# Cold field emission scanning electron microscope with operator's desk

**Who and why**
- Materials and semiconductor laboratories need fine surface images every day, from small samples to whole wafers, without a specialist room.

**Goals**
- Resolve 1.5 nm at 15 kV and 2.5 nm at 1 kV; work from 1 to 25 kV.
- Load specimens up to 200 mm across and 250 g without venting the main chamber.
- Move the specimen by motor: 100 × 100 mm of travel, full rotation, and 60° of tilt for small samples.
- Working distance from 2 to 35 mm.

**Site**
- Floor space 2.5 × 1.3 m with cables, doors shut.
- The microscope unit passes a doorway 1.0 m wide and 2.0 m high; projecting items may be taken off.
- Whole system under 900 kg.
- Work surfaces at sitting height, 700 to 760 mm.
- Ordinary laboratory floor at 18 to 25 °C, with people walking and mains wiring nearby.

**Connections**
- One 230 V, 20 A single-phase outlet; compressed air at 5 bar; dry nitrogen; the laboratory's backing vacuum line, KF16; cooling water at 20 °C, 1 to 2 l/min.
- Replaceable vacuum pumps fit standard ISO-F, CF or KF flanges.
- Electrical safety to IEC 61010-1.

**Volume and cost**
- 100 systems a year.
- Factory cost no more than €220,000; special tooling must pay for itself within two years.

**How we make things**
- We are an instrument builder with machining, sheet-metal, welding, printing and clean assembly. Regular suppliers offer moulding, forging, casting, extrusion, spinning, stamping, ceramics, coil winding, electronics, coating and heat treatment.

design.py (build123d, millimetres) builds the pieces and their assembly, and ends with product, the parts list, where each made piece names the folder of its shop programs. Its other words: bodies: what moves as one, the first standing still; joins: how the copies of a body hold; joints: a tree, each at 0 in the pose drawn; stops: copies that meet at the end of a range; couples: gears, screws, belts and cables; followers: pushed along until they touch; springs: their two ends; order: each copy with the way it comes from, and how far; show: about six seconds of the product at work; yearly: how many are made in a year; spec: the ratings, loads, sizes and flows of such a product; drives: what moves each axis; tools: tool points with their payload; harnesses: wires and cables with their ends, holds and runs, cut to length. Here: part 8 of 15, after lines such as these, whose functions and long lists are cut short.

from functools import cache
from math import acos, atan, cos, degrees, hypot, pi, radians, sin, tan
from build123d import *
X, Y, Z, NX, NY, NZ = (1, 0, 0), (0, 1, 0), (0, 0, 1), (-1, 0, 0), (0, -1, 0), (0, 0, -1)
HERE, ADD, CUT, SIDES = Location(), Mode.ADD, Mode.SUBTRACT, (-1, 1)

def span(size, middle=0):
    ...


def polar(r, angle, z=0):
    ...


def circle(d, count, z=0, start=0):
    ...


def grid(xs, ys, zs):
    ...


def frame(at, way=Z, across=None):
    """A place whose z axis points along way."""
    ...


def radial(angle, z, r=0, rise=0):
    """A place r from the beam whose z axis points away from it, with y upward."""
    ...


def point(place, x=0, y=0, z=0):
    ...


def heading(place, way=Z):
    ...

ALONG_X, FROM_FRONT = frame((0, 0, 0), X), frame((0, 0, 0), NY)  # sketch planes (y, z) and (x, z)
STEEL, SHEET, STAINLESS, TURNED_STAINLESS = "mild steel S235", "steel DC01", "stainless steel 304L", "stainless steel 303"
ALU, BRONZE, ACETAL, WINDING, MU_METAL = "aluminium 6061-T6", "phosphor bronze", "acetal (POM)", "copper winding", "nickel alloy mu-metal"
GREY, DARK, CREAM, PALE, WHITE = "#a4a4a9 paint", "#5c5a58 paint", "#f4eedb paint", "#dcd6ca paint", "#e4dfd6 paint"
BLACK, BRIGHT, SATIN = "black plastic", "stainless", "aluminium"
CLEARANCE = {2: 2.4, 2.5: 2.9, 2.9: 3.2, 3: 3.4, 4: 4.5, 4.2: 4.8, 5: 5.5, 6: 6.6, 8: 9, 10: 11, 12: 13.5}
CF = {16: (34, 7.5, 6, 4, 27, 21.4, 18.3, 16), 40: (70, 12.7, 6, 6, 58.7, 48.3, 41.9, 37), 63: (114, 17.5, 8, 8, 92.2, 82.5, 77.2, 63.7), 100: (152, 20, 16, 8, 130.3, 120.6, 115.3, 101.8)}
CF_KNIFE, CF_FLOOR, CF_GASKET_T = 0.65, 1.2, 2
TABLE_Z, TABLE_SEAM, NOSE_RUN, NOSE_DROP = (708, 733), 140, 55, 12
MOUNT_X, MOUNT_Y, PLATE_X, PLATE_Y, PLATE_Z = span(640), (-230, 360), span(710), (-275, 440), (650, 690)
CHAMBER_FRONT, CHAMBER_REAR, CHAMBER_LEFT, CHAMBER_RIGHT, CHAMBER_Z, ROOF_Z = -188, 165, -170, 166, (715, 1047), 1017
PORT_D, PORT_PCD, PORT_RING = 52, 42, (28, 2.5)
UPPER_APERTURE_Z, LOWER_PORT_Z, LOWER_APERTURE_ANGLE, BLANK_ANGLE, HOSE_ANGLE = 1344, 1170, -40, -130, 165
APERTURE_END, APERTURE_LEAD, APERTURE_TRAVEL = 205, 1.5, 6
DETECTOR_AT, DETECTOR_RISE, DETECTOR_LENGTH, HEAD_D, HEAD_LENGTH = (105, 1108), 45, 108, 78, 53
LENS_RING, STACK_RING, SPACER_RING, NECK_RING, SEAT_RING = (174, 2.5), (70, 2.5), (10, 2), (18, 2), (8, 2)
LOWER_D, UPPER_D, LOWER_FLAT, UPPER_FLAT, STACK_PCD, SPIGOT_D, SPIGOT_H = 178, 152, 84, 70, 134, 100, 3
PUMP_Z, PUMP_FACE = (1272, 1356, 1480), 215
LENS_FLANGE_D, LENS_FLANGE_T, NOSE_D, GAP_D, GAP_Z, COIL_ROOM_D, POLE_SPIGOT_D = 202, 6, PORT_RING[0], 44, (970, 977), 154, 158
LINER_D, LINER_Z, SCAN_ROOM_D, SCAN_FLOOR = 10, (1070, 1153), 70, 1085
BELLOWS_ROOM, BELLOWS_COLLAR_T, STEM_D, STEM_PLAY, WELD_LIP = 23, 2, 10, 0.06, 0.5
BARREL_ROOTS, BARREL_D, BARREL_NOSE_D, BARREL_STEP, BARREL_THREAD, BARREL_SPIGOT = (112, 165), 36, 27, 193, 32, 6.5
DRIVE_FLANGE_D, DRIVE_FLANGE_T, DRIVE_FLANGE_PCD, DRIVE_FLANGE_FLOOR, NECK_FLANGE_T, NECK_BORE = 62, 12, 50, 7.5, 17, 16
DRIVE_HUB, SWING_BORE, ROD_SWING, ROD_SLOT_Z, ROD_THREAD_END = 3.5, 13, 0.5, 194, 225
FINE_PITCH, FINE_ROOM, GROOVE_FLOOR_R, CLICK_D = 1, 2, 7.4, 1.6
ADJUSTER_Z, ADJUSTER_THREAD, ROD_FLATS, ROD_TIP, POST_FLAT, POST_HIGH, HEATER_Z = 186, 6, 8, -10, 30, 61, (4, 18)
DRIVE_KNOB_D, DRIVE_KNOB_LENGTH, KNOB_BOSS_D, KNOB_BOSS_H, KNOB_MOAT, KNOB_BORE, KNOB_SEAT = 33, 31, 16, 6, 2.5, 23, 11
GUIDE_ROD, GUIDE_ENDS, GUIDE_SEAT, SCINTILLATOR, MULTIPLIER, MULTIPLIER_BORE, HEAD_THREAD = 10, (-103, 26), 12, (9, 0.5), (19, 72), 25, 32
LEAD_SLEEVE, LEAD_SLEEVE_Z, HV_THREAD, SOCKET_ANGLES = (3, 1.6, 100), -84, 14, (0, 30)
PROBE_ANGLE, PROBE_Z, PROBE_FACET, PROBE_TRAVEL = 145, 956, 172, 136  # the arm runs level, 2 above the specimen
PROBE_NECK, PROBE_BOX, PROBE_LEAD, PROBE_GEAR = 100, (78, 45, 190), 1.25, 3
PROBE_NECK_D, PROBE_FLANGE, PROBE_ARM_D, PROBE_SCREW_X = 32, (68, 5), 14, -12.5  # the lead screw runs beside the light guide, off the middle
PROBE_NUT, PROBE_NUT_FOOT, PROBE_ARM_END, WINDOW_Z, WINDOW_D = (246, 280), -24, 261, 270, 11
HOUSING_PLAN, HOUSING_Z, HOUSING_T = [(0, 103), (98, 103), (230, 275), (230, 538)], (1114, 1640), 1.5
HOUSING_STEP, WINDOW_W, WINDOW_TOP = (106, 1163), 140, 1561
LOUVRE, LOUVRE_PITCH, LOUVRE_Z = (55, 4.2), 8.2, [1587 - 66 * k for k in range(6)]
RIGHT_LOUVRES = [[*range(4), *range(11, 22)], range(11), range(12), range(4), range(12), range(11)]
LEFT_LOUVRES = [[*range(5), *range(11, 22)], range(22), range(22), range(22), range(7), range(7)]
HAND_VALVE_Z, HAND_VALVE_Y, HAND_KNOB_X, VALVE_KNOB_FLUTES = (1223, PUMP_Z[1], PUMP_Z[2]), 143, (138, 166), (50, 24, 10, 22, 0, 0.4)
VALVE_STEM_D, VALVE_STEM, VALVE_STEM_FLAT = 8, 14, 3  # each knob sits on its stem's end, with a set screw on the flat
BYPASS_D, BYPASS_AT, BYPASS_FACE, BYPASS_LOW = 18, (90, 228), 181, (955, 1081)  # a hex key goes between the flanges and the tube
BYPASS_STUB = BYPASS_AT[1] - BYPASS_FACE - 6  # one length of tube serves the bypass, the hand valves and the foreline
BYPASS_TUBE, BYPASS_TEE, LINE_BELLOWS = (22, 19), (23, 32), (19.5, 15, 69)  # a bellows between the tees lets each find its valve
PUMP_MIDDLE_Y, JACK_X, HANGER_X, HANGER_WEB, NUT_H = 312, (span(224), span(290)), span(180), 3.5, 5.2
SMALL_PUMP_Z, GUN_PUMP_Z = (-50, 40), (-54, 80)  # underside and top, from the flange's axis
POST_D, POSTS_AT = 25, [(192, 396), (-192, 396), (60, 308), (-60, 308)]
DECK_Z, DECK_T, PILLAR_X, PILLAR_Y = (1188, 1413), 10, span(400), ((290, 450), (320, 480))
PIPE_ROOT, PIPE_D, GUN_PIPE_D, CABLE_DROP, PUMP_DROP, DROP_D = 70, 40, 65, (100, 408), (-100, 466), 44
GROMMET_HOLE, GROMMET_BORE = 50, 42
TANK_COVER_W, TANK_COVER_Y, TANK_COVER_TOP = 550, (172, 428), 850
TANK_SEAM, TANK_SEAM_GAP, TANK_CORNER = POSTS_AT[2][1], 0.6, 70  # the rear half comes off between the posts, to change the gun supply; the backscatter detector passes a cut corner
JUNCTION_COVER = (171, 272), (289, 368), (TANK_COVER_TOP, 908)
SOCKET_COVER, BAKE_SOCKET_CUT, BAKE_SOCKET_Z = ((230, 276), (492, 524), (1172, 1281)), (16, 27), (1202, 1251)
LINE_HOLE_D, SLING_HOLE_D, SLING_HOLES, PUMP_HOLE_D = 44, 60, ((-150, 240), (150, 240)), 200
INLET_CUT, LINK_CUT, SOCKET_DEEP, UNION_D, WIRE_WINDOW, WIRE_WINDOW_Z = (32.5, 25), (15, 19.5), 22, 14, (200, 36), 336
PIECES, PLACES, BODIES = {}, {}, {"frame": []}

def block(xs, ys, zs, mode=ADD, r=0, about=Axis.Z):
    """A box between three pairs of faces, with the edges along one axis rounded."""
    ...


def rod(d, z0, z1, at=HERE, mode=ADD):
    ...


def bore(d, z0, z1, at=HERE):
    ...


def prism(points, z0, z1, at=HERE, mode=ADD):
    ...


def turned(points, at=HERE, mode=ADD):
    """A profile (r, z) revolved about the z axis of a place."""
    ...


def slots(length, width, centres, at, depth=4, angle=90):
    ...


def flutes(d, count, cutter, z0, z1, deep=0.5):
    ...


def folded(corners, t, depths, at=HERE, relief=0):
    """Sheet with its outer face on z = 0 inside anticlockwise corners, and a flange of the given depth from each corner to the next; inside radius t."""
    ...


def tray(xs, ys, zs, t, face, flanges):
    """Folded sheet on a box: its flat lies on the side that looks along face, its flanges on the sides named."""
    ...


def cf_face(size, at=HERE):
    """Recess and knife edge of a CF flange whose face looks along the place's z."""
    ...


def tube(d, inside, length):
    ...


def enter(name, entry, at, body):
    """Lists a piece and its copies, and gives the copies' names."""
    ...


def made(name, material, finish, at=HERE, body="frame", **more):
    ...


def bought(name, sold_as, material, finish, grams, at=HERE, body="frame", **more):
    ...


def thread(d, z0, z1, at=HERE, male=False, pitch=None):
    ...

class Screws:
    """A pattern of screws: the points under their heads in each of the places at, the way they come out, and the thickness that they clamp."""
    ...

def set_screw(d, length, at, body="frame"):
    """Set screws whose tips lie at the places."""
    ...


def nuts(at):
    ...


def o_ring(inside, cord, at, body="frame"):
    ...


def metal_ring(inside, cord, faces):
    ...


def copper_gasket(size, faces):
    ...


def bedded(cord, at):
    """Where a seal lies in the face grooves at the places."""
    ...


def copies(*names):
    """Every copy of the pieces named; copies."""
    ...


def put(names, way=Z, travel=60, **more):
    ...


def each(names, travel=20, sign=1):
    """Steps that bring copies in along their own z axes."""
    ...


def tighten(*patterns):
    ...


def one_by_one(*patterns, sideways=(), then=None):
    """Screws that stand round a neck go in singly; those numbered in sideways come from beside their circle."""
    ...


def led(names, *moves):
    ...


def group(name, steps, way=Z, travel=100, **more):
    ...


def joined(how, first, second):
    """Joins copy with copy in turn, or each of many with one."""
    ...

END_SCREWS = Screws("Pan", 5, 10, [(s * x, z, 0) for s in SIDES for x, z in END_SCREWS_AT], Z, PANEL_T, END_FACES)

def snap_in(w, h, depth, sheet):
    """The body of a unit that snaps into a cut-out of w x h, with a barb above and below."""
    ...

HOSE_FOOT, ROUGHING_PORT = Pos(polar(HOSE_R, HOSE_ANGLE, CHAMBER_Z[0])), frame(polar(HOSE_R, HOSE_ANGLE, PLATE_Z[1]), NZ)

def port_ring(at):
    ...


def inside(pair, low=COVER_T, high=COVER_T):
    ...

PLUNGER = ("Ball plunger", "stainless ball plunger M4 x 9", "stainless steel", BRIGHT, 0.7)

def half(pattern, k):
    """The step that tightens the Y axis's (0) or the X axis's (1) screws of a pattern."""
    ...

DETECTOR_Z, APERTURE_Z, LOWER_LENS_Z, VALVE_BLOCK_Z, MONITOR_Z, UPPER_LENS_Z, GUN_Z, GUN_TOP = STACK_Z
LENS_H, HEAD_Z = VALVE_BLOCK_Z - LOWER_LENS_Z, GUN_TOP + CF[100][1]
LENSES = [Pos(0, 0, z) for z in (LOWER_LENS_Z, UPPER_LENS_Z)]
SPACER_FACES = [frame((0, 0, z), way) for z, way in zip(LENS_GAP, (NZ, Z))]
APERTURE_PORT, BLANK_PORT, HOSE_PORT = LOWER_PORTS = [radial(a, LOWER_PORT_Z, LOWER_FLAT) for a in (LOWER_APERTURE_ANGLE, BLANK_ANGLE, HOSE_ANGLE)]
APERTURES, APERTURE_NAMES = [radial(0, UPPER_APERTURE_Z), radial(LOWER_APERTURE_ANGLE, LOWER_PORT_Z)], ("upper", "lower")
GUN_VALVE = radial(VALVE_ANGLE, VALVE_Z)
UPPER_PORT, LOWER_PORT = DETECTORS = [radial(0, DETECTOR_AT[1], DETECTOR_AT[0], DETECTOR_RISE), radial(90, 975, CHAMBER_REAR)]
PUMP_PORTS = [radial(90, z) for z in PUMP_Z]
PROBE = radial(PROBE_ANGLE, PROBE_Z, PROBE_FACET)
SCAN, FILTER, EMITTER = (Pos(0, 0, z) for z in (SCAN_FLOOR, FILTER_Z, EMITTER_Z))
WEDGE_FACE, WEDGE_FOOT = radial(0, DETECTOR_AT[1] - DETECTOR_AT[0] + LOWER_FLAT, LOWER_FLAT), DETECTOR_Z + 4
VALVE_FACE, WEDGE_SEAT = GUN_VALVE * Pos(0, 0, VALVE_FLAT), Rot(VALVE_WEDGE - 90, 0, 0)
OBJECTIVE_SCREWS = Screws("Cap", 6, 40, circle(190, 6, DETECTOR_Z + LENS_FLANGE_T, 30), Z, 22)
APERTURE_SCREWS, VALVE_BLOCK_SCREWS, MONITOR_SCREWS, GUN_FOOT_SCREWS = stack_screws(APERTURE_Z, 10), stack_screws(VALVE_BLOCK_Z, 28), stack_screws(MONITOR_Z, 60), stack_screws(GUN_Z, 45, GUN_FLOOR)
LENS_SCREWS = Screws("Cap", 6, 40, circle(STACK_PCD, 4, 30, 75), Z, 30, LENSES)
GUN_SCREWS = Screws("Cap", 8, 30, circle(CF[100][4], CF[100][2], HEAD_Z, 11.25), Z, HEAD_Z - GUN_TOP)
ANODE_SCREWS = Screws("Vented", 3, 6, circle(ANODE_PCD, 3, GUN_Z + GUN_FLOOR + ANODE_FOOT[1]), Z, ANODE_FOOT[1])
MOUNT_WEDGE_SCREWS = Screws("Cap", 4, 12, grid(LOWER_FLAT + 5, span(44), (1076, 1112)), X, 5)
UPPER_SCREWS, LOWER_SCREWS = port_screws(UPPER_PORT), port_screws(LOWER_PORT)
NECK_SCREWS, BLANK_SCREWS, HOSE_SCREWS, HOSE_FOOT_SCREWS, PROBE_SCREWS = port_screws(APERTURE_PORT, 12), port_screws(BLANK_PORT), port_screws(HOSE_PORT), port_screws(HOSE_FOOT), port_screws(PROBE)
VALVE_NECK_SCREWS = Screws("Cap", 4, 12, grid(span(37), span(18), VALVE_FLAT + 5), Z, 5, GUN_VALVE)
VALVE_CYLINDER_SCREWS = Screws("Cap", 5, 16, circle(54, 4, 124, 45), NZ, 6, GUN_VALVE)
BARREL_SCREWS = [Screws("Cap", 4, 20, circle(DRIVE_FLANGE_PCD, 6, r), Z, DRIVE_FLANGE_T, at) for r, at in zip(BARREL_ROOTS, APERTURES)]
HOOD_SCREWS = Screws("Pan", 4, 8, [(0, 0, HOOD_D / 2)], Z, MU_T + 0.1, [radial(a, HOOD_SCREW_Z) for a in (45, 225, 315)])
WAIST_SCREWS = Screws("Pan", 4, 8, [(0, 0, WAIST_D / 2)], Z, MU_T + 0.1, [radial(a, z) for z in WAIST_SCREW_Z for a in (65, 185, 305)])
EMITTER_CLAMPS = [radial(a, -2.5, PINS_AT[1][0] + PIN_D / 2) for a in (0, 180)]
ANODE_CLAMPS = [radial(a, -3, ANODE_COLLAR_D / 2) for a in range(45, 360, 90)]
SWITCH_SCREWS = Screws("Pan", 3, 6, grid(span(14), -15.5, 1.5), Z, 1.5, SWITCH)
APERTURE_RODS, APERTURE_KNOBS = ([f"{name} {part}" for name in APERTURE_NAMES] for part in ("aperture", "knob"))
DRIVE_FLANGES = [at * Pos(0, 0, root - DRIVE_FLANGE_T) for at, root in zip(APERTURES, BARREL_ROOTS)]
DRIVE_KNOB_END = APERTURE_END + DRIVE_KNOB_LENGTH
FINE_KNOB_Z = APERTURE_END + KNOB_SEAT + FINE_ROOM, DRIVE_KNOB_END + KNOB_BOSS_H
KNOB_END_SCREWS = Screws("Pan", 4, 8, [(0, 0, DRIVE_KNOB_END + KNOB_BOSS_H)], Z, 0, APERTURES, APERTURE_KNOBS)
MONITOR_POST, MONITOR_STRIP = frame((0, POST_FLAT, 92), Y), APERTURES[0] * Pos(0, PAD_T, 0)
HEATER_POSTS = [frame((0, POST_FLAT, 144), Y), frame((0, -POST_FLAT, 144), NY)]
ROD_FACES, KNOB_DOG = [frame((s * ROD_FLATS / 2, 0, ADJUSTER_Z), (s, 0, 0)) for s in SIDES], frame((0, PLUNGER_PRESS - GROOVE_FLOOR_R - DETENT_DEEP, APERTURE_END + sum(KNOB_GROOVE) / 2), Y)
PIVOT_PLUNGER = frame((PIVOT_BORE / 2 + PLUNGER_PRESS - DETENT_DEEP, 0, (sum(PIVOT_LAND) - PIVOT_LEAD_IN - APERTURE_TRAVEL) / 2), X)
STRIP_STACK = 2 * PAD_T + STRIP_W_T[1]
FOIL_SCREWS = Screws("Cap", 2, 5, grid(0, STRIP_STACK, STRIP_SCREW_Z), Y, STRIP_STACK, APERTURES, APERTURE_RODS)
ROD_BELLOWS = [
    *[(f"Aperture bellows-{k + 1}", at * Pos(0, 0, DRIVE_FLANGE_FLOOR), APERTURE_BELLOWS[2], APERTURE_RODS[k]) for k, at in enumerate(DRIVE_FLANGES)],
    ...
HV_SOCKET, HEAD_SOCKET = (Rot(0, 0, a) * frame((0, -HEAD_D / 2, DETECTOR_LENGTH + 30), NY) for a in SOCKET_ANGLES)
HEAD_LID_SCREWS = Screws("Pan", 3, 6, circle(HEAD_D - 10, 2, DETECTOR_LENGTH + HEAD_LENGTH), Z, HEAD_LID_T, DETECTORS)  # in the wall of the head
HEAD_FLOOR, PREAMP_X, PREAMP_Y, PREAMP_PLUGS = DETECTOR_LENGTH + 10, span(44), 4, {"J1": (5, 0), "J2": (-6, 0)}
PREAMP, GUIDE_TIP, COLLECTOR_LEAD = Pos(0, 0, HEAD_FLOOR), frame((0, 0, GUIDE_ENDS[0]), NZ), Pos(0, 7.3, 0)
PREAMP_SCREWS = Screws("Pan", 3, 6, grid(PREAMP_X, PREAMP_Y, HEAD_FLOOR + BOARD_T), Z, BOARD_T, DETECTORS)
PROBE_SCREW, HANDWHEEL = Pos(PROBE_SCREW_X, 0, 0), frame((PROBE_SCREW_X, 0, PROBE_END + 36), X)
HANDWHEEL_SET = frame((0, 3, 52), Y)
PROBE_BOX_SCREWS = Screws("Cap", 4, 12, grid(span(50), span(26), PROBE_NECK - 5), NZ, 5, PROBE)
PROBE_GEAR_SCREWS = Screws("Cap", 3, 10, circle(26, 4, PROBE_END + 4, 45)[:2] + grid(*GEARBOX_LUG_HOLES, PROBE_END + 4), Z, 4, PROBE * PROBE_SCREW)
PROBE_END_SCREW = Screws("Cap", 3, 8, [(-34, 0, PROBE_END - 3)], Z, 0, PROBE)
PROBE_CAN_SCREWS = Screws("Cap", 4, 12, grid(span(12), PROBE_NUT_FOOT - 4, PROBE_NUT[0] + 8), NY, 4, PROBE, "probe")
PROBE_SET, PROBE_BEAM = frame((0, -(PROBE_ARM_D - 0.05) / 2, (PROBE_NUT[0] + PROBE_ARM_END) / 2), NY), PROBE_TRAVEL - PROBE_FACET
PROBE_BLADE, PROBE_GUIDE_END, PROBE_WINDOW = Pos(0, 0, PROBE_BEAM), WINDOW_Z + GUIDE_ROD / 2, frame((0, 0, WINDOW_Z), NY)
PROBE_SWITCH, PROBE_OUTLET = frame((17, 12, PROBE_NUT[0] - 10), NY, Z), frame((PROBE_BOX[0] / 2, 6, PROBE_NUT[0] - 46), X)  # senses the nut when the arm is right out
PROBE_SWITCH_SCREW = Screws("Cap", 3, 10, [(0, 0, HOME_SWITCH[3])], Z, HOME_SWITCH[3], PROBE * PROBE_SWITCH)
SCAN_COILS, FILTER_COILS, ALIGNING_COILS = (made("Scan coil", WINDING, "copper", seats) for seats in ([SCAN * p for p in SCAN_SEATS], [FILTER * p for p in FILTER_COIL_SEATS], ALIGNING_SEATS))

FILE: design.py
bought("Valve piston", PIECES["Valve cylinder"]["bought"], "stainless steel", BRIGHT, 120, GUN_VALVE, "gun valve", threads=thread(8, 125, 138))
made("Upper aperture neck", STAINLESS, BRIGHT, APERTURES[0])
made("Lower aperture neck", STAINLESS, BRIGHT, APERTURES[1])
made("Aperture flange", STAINLESS, BRIGHT, DRIVE_FLANGES, threads=thread(BARREL_THREAD, -BARREL_SPIGOT, 0, Pos(0, 0, DRIVE_FLANGE_T + DRIVE_HUB), pitch=1))
made("Aperture bellows", "stainless steel 316L", BRIGHT, [at for _, at, _, _ in ROD_BELLOWS[:2]])
made("Bellows collar", STAINLESS, BRIGHT, [at * Pos(0, 0, length) for _, at, length, _ in ROD_BELLOWS], [body for *_, body in ROD_BELLOWS])
for name, at, root, side, other in zip(APERTURE_NAMES, APERTURES, BARREL_ROOTS, ROD_FACES, ROD_FACES[::-1]):
    tapped = thread(ADJUSTER_THREAD, 2, 14, side, pitch=0.5) + thread(5, 2, 14, other)
    made(f"{name.title()} aperture barrel", ALU, SATIN, at, threads=tapped + thread(BARREL_THREAD, -BARREL_SPIGOT, -2, Pos(0, 0, root + DRIVE_HUB), True, 1))
made("Aperture rod", STAINLESS, BRIGHT, APERTURES, APERTURE_RODS, threads=thread(STEM_D, APERTURE_END + 2, ROD_THREAD_END, male=True))
bought("Aperture strip", "molybdenum aperture strip, five holes", "molybdenum", "bright steel", 0.25, [MONITOR_STRIP, APERTURES[1]], APERTURE_RODS)
bought("Strip pad", "alumina insulator 6 x 10 x 0.75 with two collared holes", "alumina", "white ceramic", 0.15, [APERTURES[0], APERTURES[0] * Pos(0, STRIP_STACK, 0) * Rot(0, 0, 180)], APERTURE_RODS[0])
bought("Aperture heater", "self-limiting ceramic chip heater 14 x 7 with two holes, 150 C, 12 V 3 W, for vacuum", "alumina", "white ceramic", 0.5, APERTURES[1], APERTURE_RODS[1])
made("Aperture knob", ALU, SATIN, APERTURES, APERTURE_KNOBS, threads=thread(KNOB_BOSS_D, APERTURE_END + KNOB_SEAT, DRIVE_KNOB_END - 1, pitch=FINE_PITCH))
made("Fine knob", BRONZE, "nickel", APERTURES, APERTURE_KNOBS,
     threads=thread(STEM_D, FINE_KNOB_Z[0], DRIVE_KNOB_END - 2) + thread(KNOB_BOSS_D, FINE_KNOB_Z[0], DRIVE_KNOB_END + 1, male=True, pitch=FINE_PITCH))
made("Side adjuster", TURNED_STAINLESS, BRIGHT, [at * side for at, side in zip(APERTURES, ROD_FACES)], threads=thread(6, 0, 14.2, male=True, pitch=0.5))
bought("Heater feedthrough", "single-pin vacuum feedthrough M8 with plug, 5 A", "stainless steel", BRIGHT, 110, [APERTURES[1] * p for p in HEATER_POSTS], threads=thread(8, -7, 0, male=True))
bought("Beam monitor", "picoampere preamplifier on a vacuum feedthrough M8, 12 V 1 W", "aluminium", "#b4b6b9 paint", 420, APERTURES[0], threads=thread(8, -7, 0, MONITOR_POST, True))
made("Detector wedge", STAINLESS, BRIGHT)
made("Detector tube", ALU, SATIN, DETECTORS, threads=thread(HEAD_THREAD, DETECTOR_LENGTH + 2, DETECTOR_LENGTH + 9, male=True, pitch=1))
DETECTOR_GUIDES = made("Light guide", "quartz glass", "clear", DETECTORS)
bought("Scintillator", "YAG scintillator disc 9 x 0.5, aluminised", "glass", "#d9dc8a plastic", 0.15, [p * GUIDE_TIP for p in DETECTORS])
made("Collector ring", TURNED_STAINLESS, BRIGHT, [p * GUIDE_TIP for p in DETECTORS])
bought("Photomultiplier", "head-on photomultiplier 19 mm with potted divider and leads, -1.5 kV", "glass", "clear", 35, DETECTORS)
made("Preamp board", "FR4", "green plastic", [p * PREAMP for p in DETECTORS])
made("Detector head", ALU, "black anodised", DETECTORS, threads=thread(HEAD_THREAD, DETECTOR_LENGTH, HEAD_FLOOR, pitch=1) + thread(10, -9, 0, HEAD_SOCKET, pitch=0.75) + thread(HV_THREAD, -9, 0, HV_SOCKET, pitch=1))
bought("Detector socket", "push-pull bulkhead socket M10 x 0.75, three signal contacts", "brass", "nickel", 6, [p * HEAD_SOCKET for p in DETECTORS], threads=thread(10, -9, 0, male=True, pitch=0.75))
bought("High voltage socket", "two-pole bulkhead receptacle M14 x 1, 15 kV, rubber-sealed face, solder cups in wells that are potted after wiring", "brass", "nickel", 12, [p * HV_SOCKET for p in DETECTORS],
       threads=thread(HV_THREAD, -10, 0, male=True, pitch=1))
bought("Lead sleeve", "alumina tube 3 x 1.6, 100 long", "alumina", "white ceramic", 2, [p * COLLECTOR_LEAD * Pos(0, 0, LEAD_SLEEVE_Z) for p in DETECTORS])
made("Detector lid", ALU, "black anodised", DETECTORS)
COLUMN_BLANK = made("Port blank", STAINLESS, WHITE, BLANK_PORT)
bought("Column hose", "corrugated stainless vacuum hose DN25 with four-bolt flanges, 570 long", "stainless steel 316", BRIGHT, 520, HOSE_PORT)
made("Probe neck", STAINLESS, WHITE, PROBE)
made("Probe housing", ALU, WHITE, PROBE)
made("Probe arm", "titanium grade 2", BRIGHT, PROBE, "probe")
made("Probe guide", "quartz glass", "clear", PROBE * Pos(0, 0, PROBE_GUIDE_END) * Rot(0, 180, 0), "probe")
bought("Probe blade", "YAG scintillator plate 13 x 2.5 with a beam hole of 2, on a taper for a light guide of 10, aluminised", "glass", "#d9dc8a plastic", 9, PROBE * PROBE_BLADE, "probe")
PROBE_SENSOR = enter("Home switch", PIECES["Home switch"], PROBE * PROBE_SWITCH, "frame")
made("Probe nut", BRONZE, "bronze", PROBE, "probe", threads=thread(8, PROBE_ARM_END, PROBE_NUT[1], PROBE_SCREW, pitch=PROBE_LEAD))
PROBE_DRIVE = "miniature bevel gearbox 1:3 with lead screw M8"
bought("Probe gearbox", PROBE_DRIVE, "aluminium", WHITE, 230, PROBE)
bought("Probe spindle", PROBE_DRIVE, "stainless steel", BRIGHT, 75, PROBE * PROBE_SCREW, "probe screw", threads=thread(8, PROBE_NUT[0] - PROBE_TRAVEL + 0.5, PROBE_NUT[1], male=True, pitch=PROBE_LEAD))
bought("Handwheel shaft", PROBE_DRIVE, "stainless steel", BRIGHT, 15, PROBE * HANDWHEEL, "handwheel")
made("Handwheel", ALU, "black anodised", PROBE * HANDWHEEL, "handwheel")
bought("Probe amplifier", "photomultiplier module with preamplifier in a shielded can, -1.5 kV, 12 V 2 W", "aluminium", WHITE, 950, PROBE, "probe")


def stack_ring(z):
    return put(metal_ring(*STACK_RING, Pos(0, 0, z + SPIGOT_H)))


def lens_steps(k):
    n, (under, over) = k + 1, (metal_ring(*SPACER_RING, LENSES[k] * face) for face in SPACER_FACES)
    parts = f"Condenser yoke-{n}", under, f"Pole spacer-{n}", over, f"Condenser coil-{n}", f"Condenser lid-{n}"
    return [*stack_ring(point(LENSES[k])[2]), *[step for part in parts for step in put(part)], *half(LENS_SCREWS, k), *stack_ring(point(LENSES[k])[2] + LENS_H)]


def aperture_steps(k):
    at, n, out, inward = APERTURES[k], k + 1, heading(APERTURES[k]), heading(APERTURES[k], NZ)
    plunger = bought("Rod plunger", "stainless spring plunger M5 x 12 with pin, stroke 2", "stainless steel", BRIGHT, 1.2, at * ROD_FACES[1 - k], threads=thread(5, 1, 13, male=True))
    pivot, click = bought(*PLUNGER, [at * PIVOT_PLUNGER, at * KNOB_DOG], [APERTURE_RODS[k], APERTURE_KNOBS[k]], threads=PIECES["Ball plunger"]["threads"])
    stack = ("Aperture strip-2", "Aperture heater-1") if k else ("Strip pad-1", "Aperture strip-1", "Strip pad-2")
    return [*put(copper_gasket(16, DRIVE_FLANGES[k]), out), *group(APERTURE_RODS[k], [
        *put(f"Aperture rod-{n}"), *[step for name in ("Bellows collar", "Aperture bellows", "Aperture flange") for step in put(f"{name}-{n}", inward, 200)],
        *each(pivot, sign=-1), *[step for name in stack for step in put(name)], *half(FOIL_SCREWS, k), *put(f"{APERTURE_NAMES[k].title()} aperture barrel", out, 130),
        *put(f"Aperture knob-{n}", out), *each(click, sign=-1), *put(f"Fine knob-{n}", out), *half(KNOB_END_SCREWS, k),
    ], out, 180), *one_by_one(BARREL_SCREWS[k]), *each(f"Side adjuster-{n}"), *each(plunger)]


def detector_steps(k, screws):
    n, out, inward = k + 1, heading(DETECTORS[k]), heading(DETECTORS[k], NZ)
    return [*each(port_ring(DETECTORS[k])), *group(f"detector {n}", [
        *[s for name in ("Detector tube", "Light guide", "Photomultiplier", "Detector head", "Preamp board") for s in put(f"{name}-{n}", out, 240)], *half(PREAMP_SCREWS, k),
        *[s for name in ("Lead sleeve", "Scintillator", "Collector ring") for s in put(f"{name}-{n}", inward, 120)],
        *each(f"High voltage socket-{n}"), *each(f"Detector socket-{n}"), *put(f"Detector lid-{n}", out), *half(HEAD_LID_SCREWS, k),
    ], out, 120), *one_by_one(screws, sideways=[n])]


COLUMN_JOINS = [
    *joined("solder", copies("Gap ring", "Cooling pipe"), "Objective yoke"), *joined("glue", "Objective coil", "Objective yoke"), *joined("glue", ALIGNING_COILS, "Monitor section"),
    *joined("glue", "Field filter", "Objective pole"),  # silver epoxy
    *joined("glue", "Filter electrode", "Electrode ring"), *joined("glue", copies("Electrode ring", FILTER_COILS), "Field filter"), *joined("glue", "Scan former", "Detector section"), *joined("glue", SCAN_COILS, "Scan former"),
    *joined("glue", "Condenser coil", "Condenser yoke"), *joined("weld", copies("Gun flange", "Gun head"), "Gun bellows"), *joined("weld", "Hood cap", "Column hood"),
    *joined("weld", "Insulator sleeve", "Gun head"), *joined("braze", copies("Insulator sleeve", "Gun pin", "Anode collar"), "Gun insulator"), *joined("braze", "Gun pin-3", "Anode collar"),
    *joined("weld", "Aperture bellows", "Aperture flange"), *joined("weld", "Valve bellows", "Valve neck"), *joined("weld", copies("Bellows collar")[:2], "Aperture rod"),  # laser welds
    *joined("weld", "Filter feedthrough", "Detector section"),
    *joined("solder", "Bellows collar-3", "Valve slide"),  # silver braze, by torch
    *joined("glue", "Aligning handle", "Aligning screw"), *joined("weld", "Upper aperture neck", "Monitor section"), *joined("glue", "Lead sleeve", "Detector tube"),
    *joined("glue", DETECTOR_GUIDES, "Detector tube"), *joined("glue", "Photomultiplier", DETECTOR_GUIDES), *joined("glue", "Collector ring", DETECTOR_GUIDES),
    *joined("glue", copies("Probe guide", "Probe blade"), "Probe arm"), *joined("glue", "Probe blade", "Probe guide"), *joined("snap", "Lead grommet", "Waist shield"),
]
COLUMN_STEPS = [
    *put(o_ring(*LENS_RING, bedded(LENS_RING[1], Pos(0, 0, CHAMBER_Z[1])))), *group("objective", [
        *put("Objective yoke"), *put("Gap ring", Z, 120), *put("Cooling pipe"), *put(o_ring(*PORT_RING, Pos(0, 0, sum(GAP_Z) / 2)), Z, 120), *put("Objective coil", Z, 120), *put("Objective pole", Z, 120),
    ], Z, 120), *group("field filter", [*put("Field filter"), *each("Electrode ring"), *each("Filter electrode"), *each(FILTER_COILS)]),
    *put(o_ring(*LENS_RING, bedded(LENS_RING[1], Pos(0, 0, DETECTOR_Z)))), *group("detector section", [*put("Detector section"), *put("Filter feedthrough", NZ, 30)]), *one_by_one(OBJECTIVE_SCREWS, sideways=range(6)),
    *put(o_ring(LINER_D, 2, Pos(0, 0, SCAN_FLOOR - 1.3)), Z, 80), *put("Liner tube", Z, 120),
    *group("scan coils", [*put("Scan former"), *each(SCAN_COILS)], Z, 80), *put(o_ring(LINER_D, 2, Pos(0, 0, APERTURE_Z + SPIGOT_H + 1.3))),
    *put("Aperture section"), *tighten(APERTURE_SCREWS), *lens_steps(0), *put("Lens collar", Z, 220), *put("Waist shield", Z, 150), *tighten(WAIST_SCREWS), *each("Lead grommet"),
    *put("@valve section"), *tighten(VALVE_BLOCK_SCREWS), *each(o_ring(*SEAT_RING, bedded(SEAT_RING[1], GUN_VALVE * WEDGE_SEAT)), 60), *stack_ring(MONITOR_Z), *put("@monitor section"), *tighten(MONITOR_SCREWS), *each(ALIGNING_COILS, 55), *lens_steps(1),
    *put("@gun chamber"), *one_by_one(GUN_FOOT_SCREWS), *put("Second anode", Z, 130), *tighten(ANODE_SCREWS), *put("CF100 gasket-1"),
    *group("gun", [
        *put("Gun head"), *[step for name in ("Insulator sleeve", "Gun insulator", "Gun pin", "Anode collar", "Gun bellows", "Gun flange") for step in put(name, NZ, 140)],
        *put("Emitter", NZ), *each(set_screw(3, 3, [EMITTER * p for p in EMITTER_CLAMPS]), 14), *put("Extraction anode", NZ), *each(set_screw(3, 3, [EMITTER * p for p in ANODE_CLAMPS])),
    ]), *tighten(GUN_SCREWS),
    *each(metal_ring(*NECK_RING, VALVE_FACE)),
    *group("gun valve", [*put("Valve neck"), *each("Valve bellows", 70), *each("Valve slide", 80, -1), *each("Bellows collar-3")], heading(GUN_VALVE), 130), *one_by_one(VALVE_NECK_SCREWS),
    *put(("Valve cylinder", "Valve piston"), heading(GUN_VALVE)), *one_by_one(VALVE_CYLINDER_SCREWS, sideways=[2]),
    *group("hood", [*put("Column hood"), *put("Hood cap")], Z, 400), *tighten(HOOD_SCREWS), *put("High voltage plug", Z, 140), *put("Cap switch"), *tighten(SWITCH_SCREWS),
    *each(port_ring([*LOWER_PORTS, HOSE_FOOT])), *each("Lower aperture neck"), *each(COLUMN_BLANK), *led("Column hose", polar(15, HOSE_ANGLE), (0, 0, 25), polar(40, HOSE_ANGLE), (0, -150, 0)), *tighten(BLANK_SCREWS),
    *one_by_one(NECK_SCREWS, sideways=[3]), *one_by_one(HOSE_SCREWS), *led(HOSE_FOOT_SCREWS.copies[:2], (0, 0, 40), (0, 80, 0)), *led(HOSE_FOOT_SCREWS.copies[2:], (0, 0, 40), (0, -80, 0)),
    *aperture_steps(0), *aperture_steps(1), *each(o_ring(*SEAT_RING, bedded(SEAT_RING[1], PLACES["Heater feedthrough"]))), *each(metal_ring(*SPACER_RING, APERTURES[0] * MONITOR_POST)),
    *each("Heater feedthrough-1", 25), *led("Heater feedthrough-2", (0, 0, -25), (0, -150, 0)), *put("Beam monitor", Z, 25),
    *each(port_ring(WEDGE_FACE)), *put("Detector wedge", X), *tighten(MOUNT_WEDGE_SCREWS), *detector_steps(0, UPPER_SCREWS), *detector_steps(1, LOWER_SCREWS),
    *each(port_ring(PROBE)), *group("backscatter detector", [
        *put("Probe housing"), *put("Probe nut", NZ), *each(PROBE_SENSOR, 40), *tighten(PROBE_SWITCH_SCREW),
        *put(("Probe gearbox", "Probe spindle", "Handwheel shaft"), heading(PROBE), 200), *one_by_one(PROBE_GEAR_SCREWS, then=(0, 0, 30)), *tighten(PROBE_END_SCREW), *each("Handwheel"), *each(set_screw(4, 8, PROBE * HANDWHEEL * HANDWHEEL_SET, "handwheel")),
        *each("Probe neck", sign=-1), *one_by_one(PROBE_BOX_SCREWS), *each(o_ring(PROBE_ARM_D, 2, PROBE * Pos(0, 0, PROBE_NECK - 12)), 100, -1),
        *group("probe arm", [*put("Probe arm"), *put("Probe guide", heading(PROBE), 270), *each("Probe blade", 20, -1)], heading(PROBE, NZ), 280), *each(set_screw(3, 3, PROBE * PROBE_SET, "probe"), 20),
        *put("Probe amplifier", NZ), *tighten(PROBE_CAN_SCREWS),
    ], heading(PROBE), 60), *one_by_one(PROBE_SCREWS),
]


# ---------------------------------------------------------------- Ion pumps, bypass and housing

PUMP_FLANGES = [p * Pos(0, 0, PUMP_FACE) for p in PUMP_PORTS]
ION_PUMPS = [p * Rot(0, 0, turn) for p, turn in zip(PUMP_FLANGES, (0, 180, 0))]
HAND_VALVES = [Pos(BYPASS_AT[0], HAND_VALVE_Y, z) for z in HAND_VALVE_Z]
BYPASS_PORT, GAUGE_PORT, *_ = BYPASS_PORTS = [frame((BYPASS_AT[0], BYPASS_FACE, z), Y) for z in BYPASS_LOW + HAND_VALVE_Z]
BYPASS_FLANGES = [p * Rot(180, 0, 0) for p in BYPASS_PORTS]
BYPASS_TEES = [Pos(*BYPASS_AT, z) * Rot(0, turn, 0) for z, turn in zip(HAND_VALVE_Z, (0, 180, 180))]
BYPASS_JOINTS_Z = HAND_VALVE_Z[0] - BYPASS_TEE[0] - LINE_BELLOWS[2], HAND_VALVE_Z[0] + BYPASS_TEE[1], HAND_VALVE_Z[1] + BYPASS_TEE[0]
BYPASS_ENDS = (BYPASS_LOW[0] - 16, HAND_VALVE_Z[2] + BYPASS_TEE[0])
SLANT_WAY = (Vector(HOUSING_PLAN[1]) - Vector(HOUSING_PLAN[2])).normalized()
SLANT = frame((*HOUSING_PLAN[2], 0), Vector(Z).cross(SLANT_WAY))
TANK = Pos(0, 374, PLATE_Z[1])
TANK_GROMMETS = [Pos(*hole, TANK_COVER_TOP) for hole in SLING_HOLES]
BAKE_SOCKETS = [frame((HOUSING_PLAN[3][0], sum(SOCKET_COVER[1]) / 2, z), X) for z in BAKE_SOCKET_Z]


def cf_screws(size, at, length):
    """Screws through a flange whose face lies at the place, into its mate."""
    _, thick, count, d, pcd, *_ = CF[size]
    return Screws("Cap", d, length, circle(pcd, count, -thick, 180 / count), NZ, thick, at)


def on_slant(side, spots):
    return [(side * x, y, z) for x, y, z in (point(SLANT, -s, high) for s, high in spots)]


def slant_way(side):
    x, y, _ = heading(SLANT)
    return side * x, y, 0


SMALL_PUMP_SCREWS, GUN_PUMP_SCREWS, BYPASS_SCREWS = cf_screws(40, PUMP_FLANGES[:2], 20), cf_screws(63, PUMP_FLANGES[2], 30), cf_screws(16, BYPASS_FLANGES, 12)
LOWER_JACKS, GUN_JACKS = (Screws("Cap", 6, length, grid(xs, PUMP_MIDDLE_Y, tip - length), NZ, deck - tip + length)
                          for length, xs, tip, deck in zip((40, 20), JACK_X, (PUMP_Z[0] + SMALL_PUMP_Z[0], PUMP_Z[2] + GUN_PUMP_Z[0]), DECK_Z))
PUMP_HANGERS = Screws("Cap", 6, 20, grid(HANGER_X, PUMP_MIDDLE_Y, DECK_Z[1] + HANGER_WEB), Z, DECK_Z[1] + HANGER_WEB - PUMP_Z[1] + SMALL_PUMP_Z[0])
LOWER_LOCK_NUTS, HANGER_LOCK_NUTS, GUN_LOCK_NUTS = (nuts([seat * Pos(0, 0, -s.grip) for seat in s.seats]) for s in (LOWER_JACKS, PUMP_HANGERS, GUN_JACKS))
POST_FOOT_SCREWS = Screws("Cap", 10, 55, [(x, y, PLATE_Z[0]) for x, y in POSTS_AT], NZ, 40)
POST_TOP_SCREWS = Screws("Cap", 8, 30, [(x, y, DECK_Z[0] + DECK_T) for x, y in POSTS_AT], Z, DECK_T)
PILLAR_FOOT_SCREWS = [Screws("Cap", 6, 20, grid(PILLAR_X, ys, z), NZ, DECK_T) for ys, z in zip(PILLAR_Y, DECK_Z)]
PILLAR_TOP_SCREWS = Screws("Cap", 6, 20, grid(PILLAR_X, PILLAR_Y[0], DECK_Z[1] + DECK_T), Z, DECK_T)
LID_SCREWS = Screws("Cap", 6, 20, grid(PILLAR_X, PILLAR_Y[1], HOUSING_Z[1]), Z, 2)
SLANT_SCREWS = [Screws("Pan", 4, 8, on_slant(s, [(74, 1620), (74, DECK_Z[1] + DECK_T / 2)]), slant_way(s), HOUSING_T) for s in SIDES]
FLANK_SCREWS = [Screws("Pan", 4, 8, grid(s * HOUSING_PLAN[3][0], 529, (1140, 1291, 1560)), (s, 0, 0), HOUSING_T) for s in SIDES]
HATCH_SCREWS = Screws("Pan", 3, 6, [point(SLANT, -s, z, HOUSING_T) for s, z in ((204, 1301), (155, 1301), (155, 1174))], slant_way(1), HOUSING_T)
SOCKET_COVER_SCREWS = Screws("Cap", 3, 8, grid(HOUSING_PLAN[3][0] - HOUSING_T, 508, (1177, 1276)), NX, HOUSING_T)
CLAMP = frame((67, 203, HOUSING_Z[1]), Z, (1, -0.33, 0))
CLAMP_SCREWS = Screws("Pan", 4, 8, grid(span(52), 0, 3), Z, 3, CLAMP)
TANK_SCREWS = Screws("Cap", 6, 20, grid(span(324), span(60), 3), Z, 3, TANK)
TANK_COVER_SCREWS = Screws("Cap", 6, 20, grid(span(516), TANK_SEAM, PLATE_Z[1] + 2), Z, 2)
TANK_SIDE_SCREWS, TANK_REAR_SCREWS = ([Screws("Pan", 4, 8, [(s * TANK_COVER_W / 2, y, 830)], (s, 0, 0), HOUSING_T) for s in SIDES] for y in span(20, TANK_SEAM))
TANK_EDGES, TANK_SKIRT, TANK_STAY = span(TANK_SEAM_GAP, TANK_SEAM), (PLATE_Z[1] + 12, TANK_COVER_TOP), Pos(0, TANK_SEAM, 0)
TANK_ROOF, POST_HOLE = (TANK_COVER_TOP - HOUSING_T, TANK_COVER_TOP), POST_D + 3


def cf_flange(size, pipe, screws):
    with BuildPart() as flange:
        rod(CF[size][0], -CF[size][1], 0)
        cf_face(size)
        bore(max(pipe - 3, 16), -CF[size][1], 0)
        bore(pipe, -CF[size][1], -4)
        screws.clear()
    return flange.part


def make_cf16_flange():
    return cf_flange(16, BYPASS_D, BYPASS_SCREWS)


def make_cf40_flange():
    return cf_flange(40, PIPE_D, SMALL_PUMP_SCREWS)


def make_cf63_flange():
    return cf_flange(63, GUN_PIPE_D, GUN_PUMP_SCREWS)


def cf_gasket(size):
    knife, face = CF[size][6] / 2, CF_GASKET_T / 2
    bitten = [(CF[size][7] / 2, face), (knife - 0.15, face), (knife, CF_KNIFE), (knife + 1, face), ((CF[size][5] - 0.15) / 2, face, 0.4)]
    with BuildPart() as gasket:
        turned([*bitten, *[(r, -z, *corner) for r, z, *corner in bitten[::-1]]])
    return gasket.part


def make_cf16_gasket():
    return cf_gasket(16)


def make_cf40_gasket():
    return cf_gasket(40)


def make_cf63_gasket():
    return cf_gasket(63)


def make_cf100_gasket():
    return cf_gasket(100)


PIPE_BRANCH = frame((0, 0, HAND_VALVE_Y), NX)


def make_pump_pipe():
    with BuildPart() as pipe:
        rod(PIPE_D, PIPE_ROOT, PUMP_FACE - 4)
        bore(PIPE_D - 3, PIPE_ROOT, PUMP_FACE)
        bore(BYPASS_D, 0, 40, PIPE_BRANCH)
    return pipe.part


def make_gun_pump_pipe():
    with BuildPart() as pipe:
        rod(GUN_PIPE_D, 38, PUMP_FACE - 4)
        bore(GUN_PIPE_D - 3, 38, PUMP_FACE)
        bore(BYPASS_D, 0, 40, PIPE_BRANCH)
    return pipe.part


VALVE_WELD_X, VALVE_KNOB_SET = 57, frame((0, -VALVE_STEM_FLAT, VALVE_STEM / 2), NY)


def make_valve_elbow():
    with BuildPart() as elbow:
        with BuildLine() as way:
            FilletPolyline((0, 0, PUMP_Z[0] - 14 - HAND_VALVE_Z[0]), (0, 0, 0), (VALVE_WELD_X, 0, 0), radius=28)
        with BuildSketch(Plane.YZ.offset(VALVE_WELD_X)):
            Circle(BYPASS_D / 2)
            Circle(8, mode=CUT)
        sweep(path=way.wire())
    return elbow.part


def cf_port(size, neck, length, at=HERE):
    """A CF flange with its face at the place, on a neck."""
    rod(CF[size][0], -CF[size][1], 0, at)
    rod(neck, -length, 0, at)
    bore(max(neck - 3, 16), -length, 0, at)
    cf_face(size, at)

def make_hand_valve():
    x, stem, knob = BYPASS_AT[0], VALVE_STEM_D / 2 - 0.02, HAND_KNOB_X[0] - BYPASS_AT[0]
    with BuildPart() as valve:
        turned([(0, 12), (8, 12), (8, VALVE_WELD_X - x), (BYPASS_D / 2, VALVE_WELD_X - x), (BYPASS_D / 2, -18), (19, -18), (19, knob - 2), (stem, knob - 2), (stem, knob + VALVE_STEM), (0, knob + VALVE_STEM)], ALONG_X)
        block((knob + 1, knob + VALVE_STEM), span(VALVE_STEM_D), (-VALVE_STEM_D, -VALVE_STEM_FLAT), CUT)
        prism([p[:2] for p in circle(45, 6)], 32, 44, ALONG_X)
        cf_port(16, BYPASS_D, BYPASS_FACE - HAND_VALVE_Y - 9, frame((0, BYPASS_FACE - HAND_VALVE_Y, 0), Y))
        bore(14, 0, 12, frame((0, 0, 0), Y))
        BYPASS_SCREWS.tap(HAND_VALVES[0], 2)
    return valve.part


def make_valve_knob():
    length = HAND_KNOB_X[1] - HAND_KNOB_X[0]
    with BuildPart() as knob:
        turned([(0, 0), (25, 0, 1), (25, length, 1), (23, length), (23, length - 1), (0, length - 1)])
        flutes(*VALVE_KNOB_FLUTES)
        bore(VALVE_STEM_D, 0, VALVE_STEM)
        bore(4, -2, 12, VALVE_KNOB_SET)
        bore(CLEARANCE[4], 12, 23, VALVE_KNOB_SET)
    return knob.part


def make_knob_disc():
    with BuildPart() as disc:
        rod(45.6, -1, 0)
    return disc.part


def bypass_length(ends, branches):
    with BuildPart() as pipe:
        rod(BYPASS_TUBE[0], *ends)
        bore(BYPASS_TUBE[1], *ends)
        bore(BYPASS_D, 0, 12, [radial(-90, z) for z in branches])
    return pipe.part


def make_bypass_pipe():
    return bypass_length((BYPASS_ENDS[0], BYPASS_JOINTS_Z[0]), BYPASS_LOW)


def make_bypass_tee():
    return bypass_length((-BYPASS_TEE[0], BYPASS_TEE[1]), [0])


def make_line_bellows():
    return tube(*LINE_BELLOWS)


def make_bypass_cap():
    with BuildPart() as cap:
        rod(BYPASS_TUBE[0], 0, 2)
    return cap.part


def make_bypass_branch():
    return tube(BYPASS_D, 16, BYPASS_STUB)


def make_bypass_nozzle():
    with BuildPart() as nozzle:
        cf_port(16, BYPASS_D, BYPASS_FACE - CHAMBER_REAR + 4)
        BYPASS_SCREWS.tap(BYPASS_PORT, 2)
    return nozzle.part


def make_bypass_gauge():
    with BuildPart() as gauge:
        block(span(33), span(33), (-85, -28), r=4)
        cf_port(16, BYPASS_D, 30)
        BYPASS_SCREWS.tap(GAUGE_PORT, 2)
    return gauge.part


def ion_pump(size, neck, w, ys, screws, at, hung=False):
    with BuildPart() as pump:
        block(span(w - 100), inside(ys, 10, 2), (28, 165), r=4)
        for s in SIDES:
            block((s * (w / 2 - 50), s * w / 2), ys, (36, 160), r=3)  # magnets
        rod(22, 165, 205, Pos(0, sum(ys) / 2, 0))  # high-voltage socket
        cf_port(size, neck, 60, Rot(180, 0, 0))
        screws.tap(at)
        if hung:
            PUMP_HANGERS.tap(at)
    return pump.part


def make_lower_ion_pump():  # the second is turned over
    return ion_pump(40, PIPE_D, 250, SMALL_PUMP_Z, SMALL_PUMP_SCREWS, ION_PUMPS[1], hung=True)


def make_gun_ion_pump():
    return ion_pump(63, GUN_PIPE_D, 330, GUN_PUMP_Z, GUN_PUMP_SCREWS, ION_PUMPS[2])


def pillar(d, length, foot, top):
    with BuildPart() as bar:
        rod(d, 0, length)
        bore(foot, 0, 3.5 * foot)
        bore(top, length - 3.5 * top, length)
    return bar.part


def make_rack_post():
    return pillar(POST_D, DECK_Z[0] - PLATE_Z[1], POST_FOOT_SCREWS.d, POST_TOP_SCREWS.d)


def make_pillar():
    return pillar(16, DECK_Z[1] - DECK_Z[0] - DECK_T, PILLAR_FOOT_SCREWS[0].d, PILLAR_TOP_SCREWS.d)


def housing_corners(inset):
    """The housing's two right-hand corners in plan, so far inside its skin."""
    front = inset * tan(acos(abs(SLANT_WAY.X)) / 2)
    rear = inset * tan(acos(abs(SLANT_WAY.Y)) / 2)
    return (HOUSING_PLAN[1][0] - front, HOUSING_PLAN[1][1] + inset), (HOUSING_PLAN[2][0] - inset, HOUSING_PLAN[2][1] + rear)


def deck_plate(z, rear):
    corner = housing_corners(HOUSING_T)[1]
    wing = Vector(corner) + SLANT_WAY * 90
    side = [(125, 246, 12), (125, wing.Y), (wing.X, wing.Y), (*corner, 6), (corner[0], rear)]
    prism([*side, *[(-p[0], *p[1:]) for p in side[::-1]]], z, z + DECK_T)
    bore(DROP_D, z, z + DECK_T, [Pos(*drop, 0) for drop in (CABLE_DROP, PUMP_DROP)])


def make_pump_deck():
    with BuildPart() as deck:
        deck_plate(DECK_Z[0], 499)
        POST_TOP_SCREWS.clear()
        PILLAR_FOOT_SCREWS[0].clear()
        LOWER_JACKS.tap()
    return deck.part


def make_pump_shelf():
    with BuildPart() as shelf:
        deck_plate(DECK_Z[1], 519)
        PILLAR_TOP_SCREWS.clear()
        PILLAR_FOOT_SCREWS[1].clear()
        PUMP_HANGERS.clear(d=7.5)
        bore(PUMP_HANGERS.head + 2, 0, DECK_T, PUMP_HANGERS.seats)
        GUN_JACKS.tap()
        for side in SLANT_SCREWS:
            side.tap()
    return shelf.part


def make_housing_lid():
    front, rear = housing_corners(HOUSING_T)
    side = [front, rear, (rear[0], HOUSING_PLAN[3][1] - 19)]
    with BuildPart() as lid:
        folded([*side, *[(-x, y) for x, y in side[::-1]]], 2, [30, 0, 0, 0, 30, 0], frame((0, 0, HOUSING_Z[1]), NZ, NX))
        block(span(450), (HOUSING_PLAN[3][1] - 20, HOUSING_PLAN[3][1] - 2.2), (HOUSING_Z[1] - 2, HOUSING_Z[1]))
        slots(150, 44, [(CABLE_DROP[0] - 5, CABLE_DROP[1] - 50)], Pos(0, 0, HOUSING_Z[1]))
        LID_SCREWS.clear()
        CLAMP_SCREWS.tap(HERE)
        for pattern in SLANT_SCREWS:
            pattern.tap()
    return lid.part


def housing_half():
    t, (front, rear), (x, back) = HOUSING_T, housing_corners(HOUSING_T), HOUSING_PLAN[3]
    prism([(0.3, HOUSING_PLAN[0][1]), (*HOUSING_PLAN[1], 2 * t), (*HOUSING_PLAN[2], 2 * t), (x, back), (x - t, back), (*rear, t), (*front, t), (0.3, front[1])], *HOUSING_Z)
    prism([(-400, 0), (-HOUSING_STEP[0], 0), (-HOUSING_STEP[0], HOUSING_STEP[1]), (-400, HOUSING_STEP[1])], -100, 10, SLANT, CUT)
    block(span(WINDOW_W), span(10, front[1]), (HOUSING_Z[0], WINDOW_TOP), CUT)
    SLANT_SCREWS[1].clear()
    FLANK_SCREWS[1].clear()


def louvres(rows):
    slots(*LOUVRE, [(-24 - k * LOUVRE_PITCH, z) for row, z in zip(rows, LOUVRE_Z) for k in row], SLANT)
    slots(*LOUVRE, [(302 + k * LOUVRE_PITCH, z) for z in LOUVRE_Z for k in range(23 if z == LOUVRE_Z[-1] else 26)], Pos(HOUSING_PLAN[3][0], 0, 0) * ALONG_X)


def knob_holes(heights):
    slots(80, 60, [(-166, z) for z in heights], SLANT, angle=0)


def make_right_pump_cover():
    with BuildPart() as cover:
        housing_half()
        knob_holes(HAND_VALVE_Z)
        with Locations(*BAKE_SOCKETS):
            Box(*BAKE_SOCKET_CUT, 6, mode=CUT)
        HATCH_SCREWS.tap()
        SOCKET_COVER_SCREWS.clear()
        louvres(RIGHT_LOUVRES)
    return cover.part


def make_left_pump_cover():
    with BuildPart() as cover:
        housing_half()
        louvres(LEFT_LOUVRES)
    return mirror(cover.part, Plane.YZ)


def make_rear_pump_cover():
    x, back = HOUSING_PLAN[3]
    with BuildPart() as cover:
        tray(span(2 * (x - HOUSING_T)), (back - 18, back), HOUSING_Z, 2, Y, (X, NX))
        slots(*LOUVRE, [(k * 2 * LOUVRE_PITCH, z) for z in LOUVRE_Z[::5] for k in range(-10, 11)], frame((0, back, 0), Y))
        for side in FLANK_SCREWS:
            side.tap()
    return cover.part


def make_valve_hatch():
    with BuildPart() as hatch:
        prism([(-213, HOUSING_STEP[1]), (-146, HOUSING_STEP[1]), (-146, 1310), (-213, 1310)], 0, HOUSING_T, SLANT)
        knob_holes(HAND_VALVE_Z[:1])
        bore(CLEARANCE[HATCH_SCREWS.d], -3, 1, HATCH_SCREWS.seats)
    return hatch.part


def make_socket_cover():  # a guard, open to the side and the rear for the jackets' plugs
    xs, ys, zs = SOCKET_COVER
    with BuildPart() as cover:
        block(xs, ys, zs, r=2, about=Axis.X)
        block(xs, inside(ys, 3, -10), inside(zs, 10, 10), CUT, 8.2, Axis.X)
        SOCKET_COVER_SCREWS.tap()
    return cover.part


def make_bake_socket():
    w, h = BAKE_SOCKET_CUT
    with BuildPart() as socket:
        block(span(w + 3), span(h + 3), (0, 2), r=3)
        snap_in(w, h, SOCKET_DEEP, HOUSING_T)
        for x, y in ((-2, -7), (2, 0), (-2, 7)):
            block(span(5, x), span(2.5, y), (-15, 2), CUT)
    return socket.part


def make_grommet():
    eye, waist, rim = GROMMET_BORE / 2, GROMMET_HOLE / 2 - 0.05, GROMMET_HOLE / 2 + 3
    with BuildPart() as grommet:
        turned([(eye, 2.5, 2), (rim, 2.5, 2), (rim, 0), (waist, 0), (waist, -HOUSING_T), (waist + 0.8, -HOUSING_T), (waist - 0.5, -HOUSING_T - 4), (eye, -HOUSING_T - 4, 2)])
    return grommet.part


def make_cable_saddle():
    with BuildPart() as saddle:
        prism([(-32, 0), (-9, 0), (-9, 18, 8), (9, 18, 8), (9, 0), (32, 0), (32, 3), (19, 3), (19, 22, 2), (-19, 22, 2), (-19, 3), (-32, 3)], *span(20), FROM_FRONT)
        CLAMP_SCREWS.clear()
    return saddle.part


def make_gun_supply():
    with BuildPart() as tank:
        block(span(340), span(90), (0, 3))
        block(span(304), span(90), (3, 150), r=5)
        rod(30, 150, 185, Pos(CABLE_DROP[0], CABLE_DROP[1] - point(TANK)[1] - 5, 0))
        TANK_SCREWS.clear()
    return tank.part


def make_tank_cover():
    x, front, back, skirt = TANK_COVER_W / 2, TANK_COVER_Y[0], TANK_EDGES[0], TANK_SKIRT[1] - TANK_SKIRT[0]
    with BuildPart() as cover:
        folded([(x, back), (-x, back), (-x, front), (x - TANK_CORNER, front), (x, front + TANK_CORNER)], HOUSING_T, [0, *[skirt] * 4], frame((0, 0, TANK_COVER_TOP), NZ, NX), 0.75)
        for post, y in POSTS_AT[:2]:  # tongues fill the rear half's slots
            block(span(POST_HOLE - 2 * TANK_SEAM_GAP, post), (back, y - POST_HOLE / 2), TANK_ROOF)
        bore(POST_HOLE, *TANK_ROOF, [Pos(*post, 0) for post in POSTS_AT[2:]])
        bore(GROMMET_HOLE, -3, 0, TANK_GROMMETS)
        for side in TANK_SIDE_SCREWS:
            side.clear()
    return cover.part


def make_rear_tank_cover():  # slides back over the table, from under the junction cover and past the posts and the gun's cable
    top = TANK_COVER_TOP - TANK_SEAM_GAP
    roof = top - HOUSING_T, top
    with BuildPart() as cover:
        tray(span(TANK_COVER_W), (TANK_EDGES[1], TANK_COVER_Y[1]), (TABLE_Z[1] + 1, top), HOUSING_T, Z, (X, NX, Y))
        for d, x, y in ((34, CABLE_DROP[0], CABLE_DROP[1] - 5), *((POST_HOLE, *post) for post in POSTS_AT)):
            bore(d, *roof, Pos(x, y, 0))
            block(span(d, x), (TANK_EDGES[0], y), roof, CUT)
        for side in TANK_REAR_SCREWS:
            side.clear()
    return cover.part


def make_tank_cover_stay():
    x = TANK_COVER_W / 2 - HOUSING_T
    with BuildPart() as stay:
        tray((x - 26, x), span(40), (PLATE_Z[1], 840), 2, X, (NZ,))
        TANK_COVER_SCREWS.clear(TANK_STAY)
        TANK_SIDE_SCREWS[1].tap(TANK_STAY)
        TANK_REAR_SCREWS[1].tap(TANK_STAY)
    return stay.part


def make_junction_cover():
    with BuildPart() as cover:
        tray(*JUNCTION_COVER, HOUSING_T, Z, (X, NX, Y, NY))
    return cover.part


def grommets(at):
    return bought("Grommet", f"snap-in cable bush for a hole of {GROMMET_HOLE} in sheet of 1.5", "PA6", BLACK, 6, at)


made("CF16 flange", STAINLESS, BRIGHT, BYPASS_FLANGES)
made("CF40 flange", STAINLESS, BRIGHT, PUMP_FLANGES[:2])
made("CF63 flange", STAINLESS, BRIGHT, PUMP_FLANGES[2])
BYPASS_GASKETS = copper_gasket(16, BYPASS_PORTS)
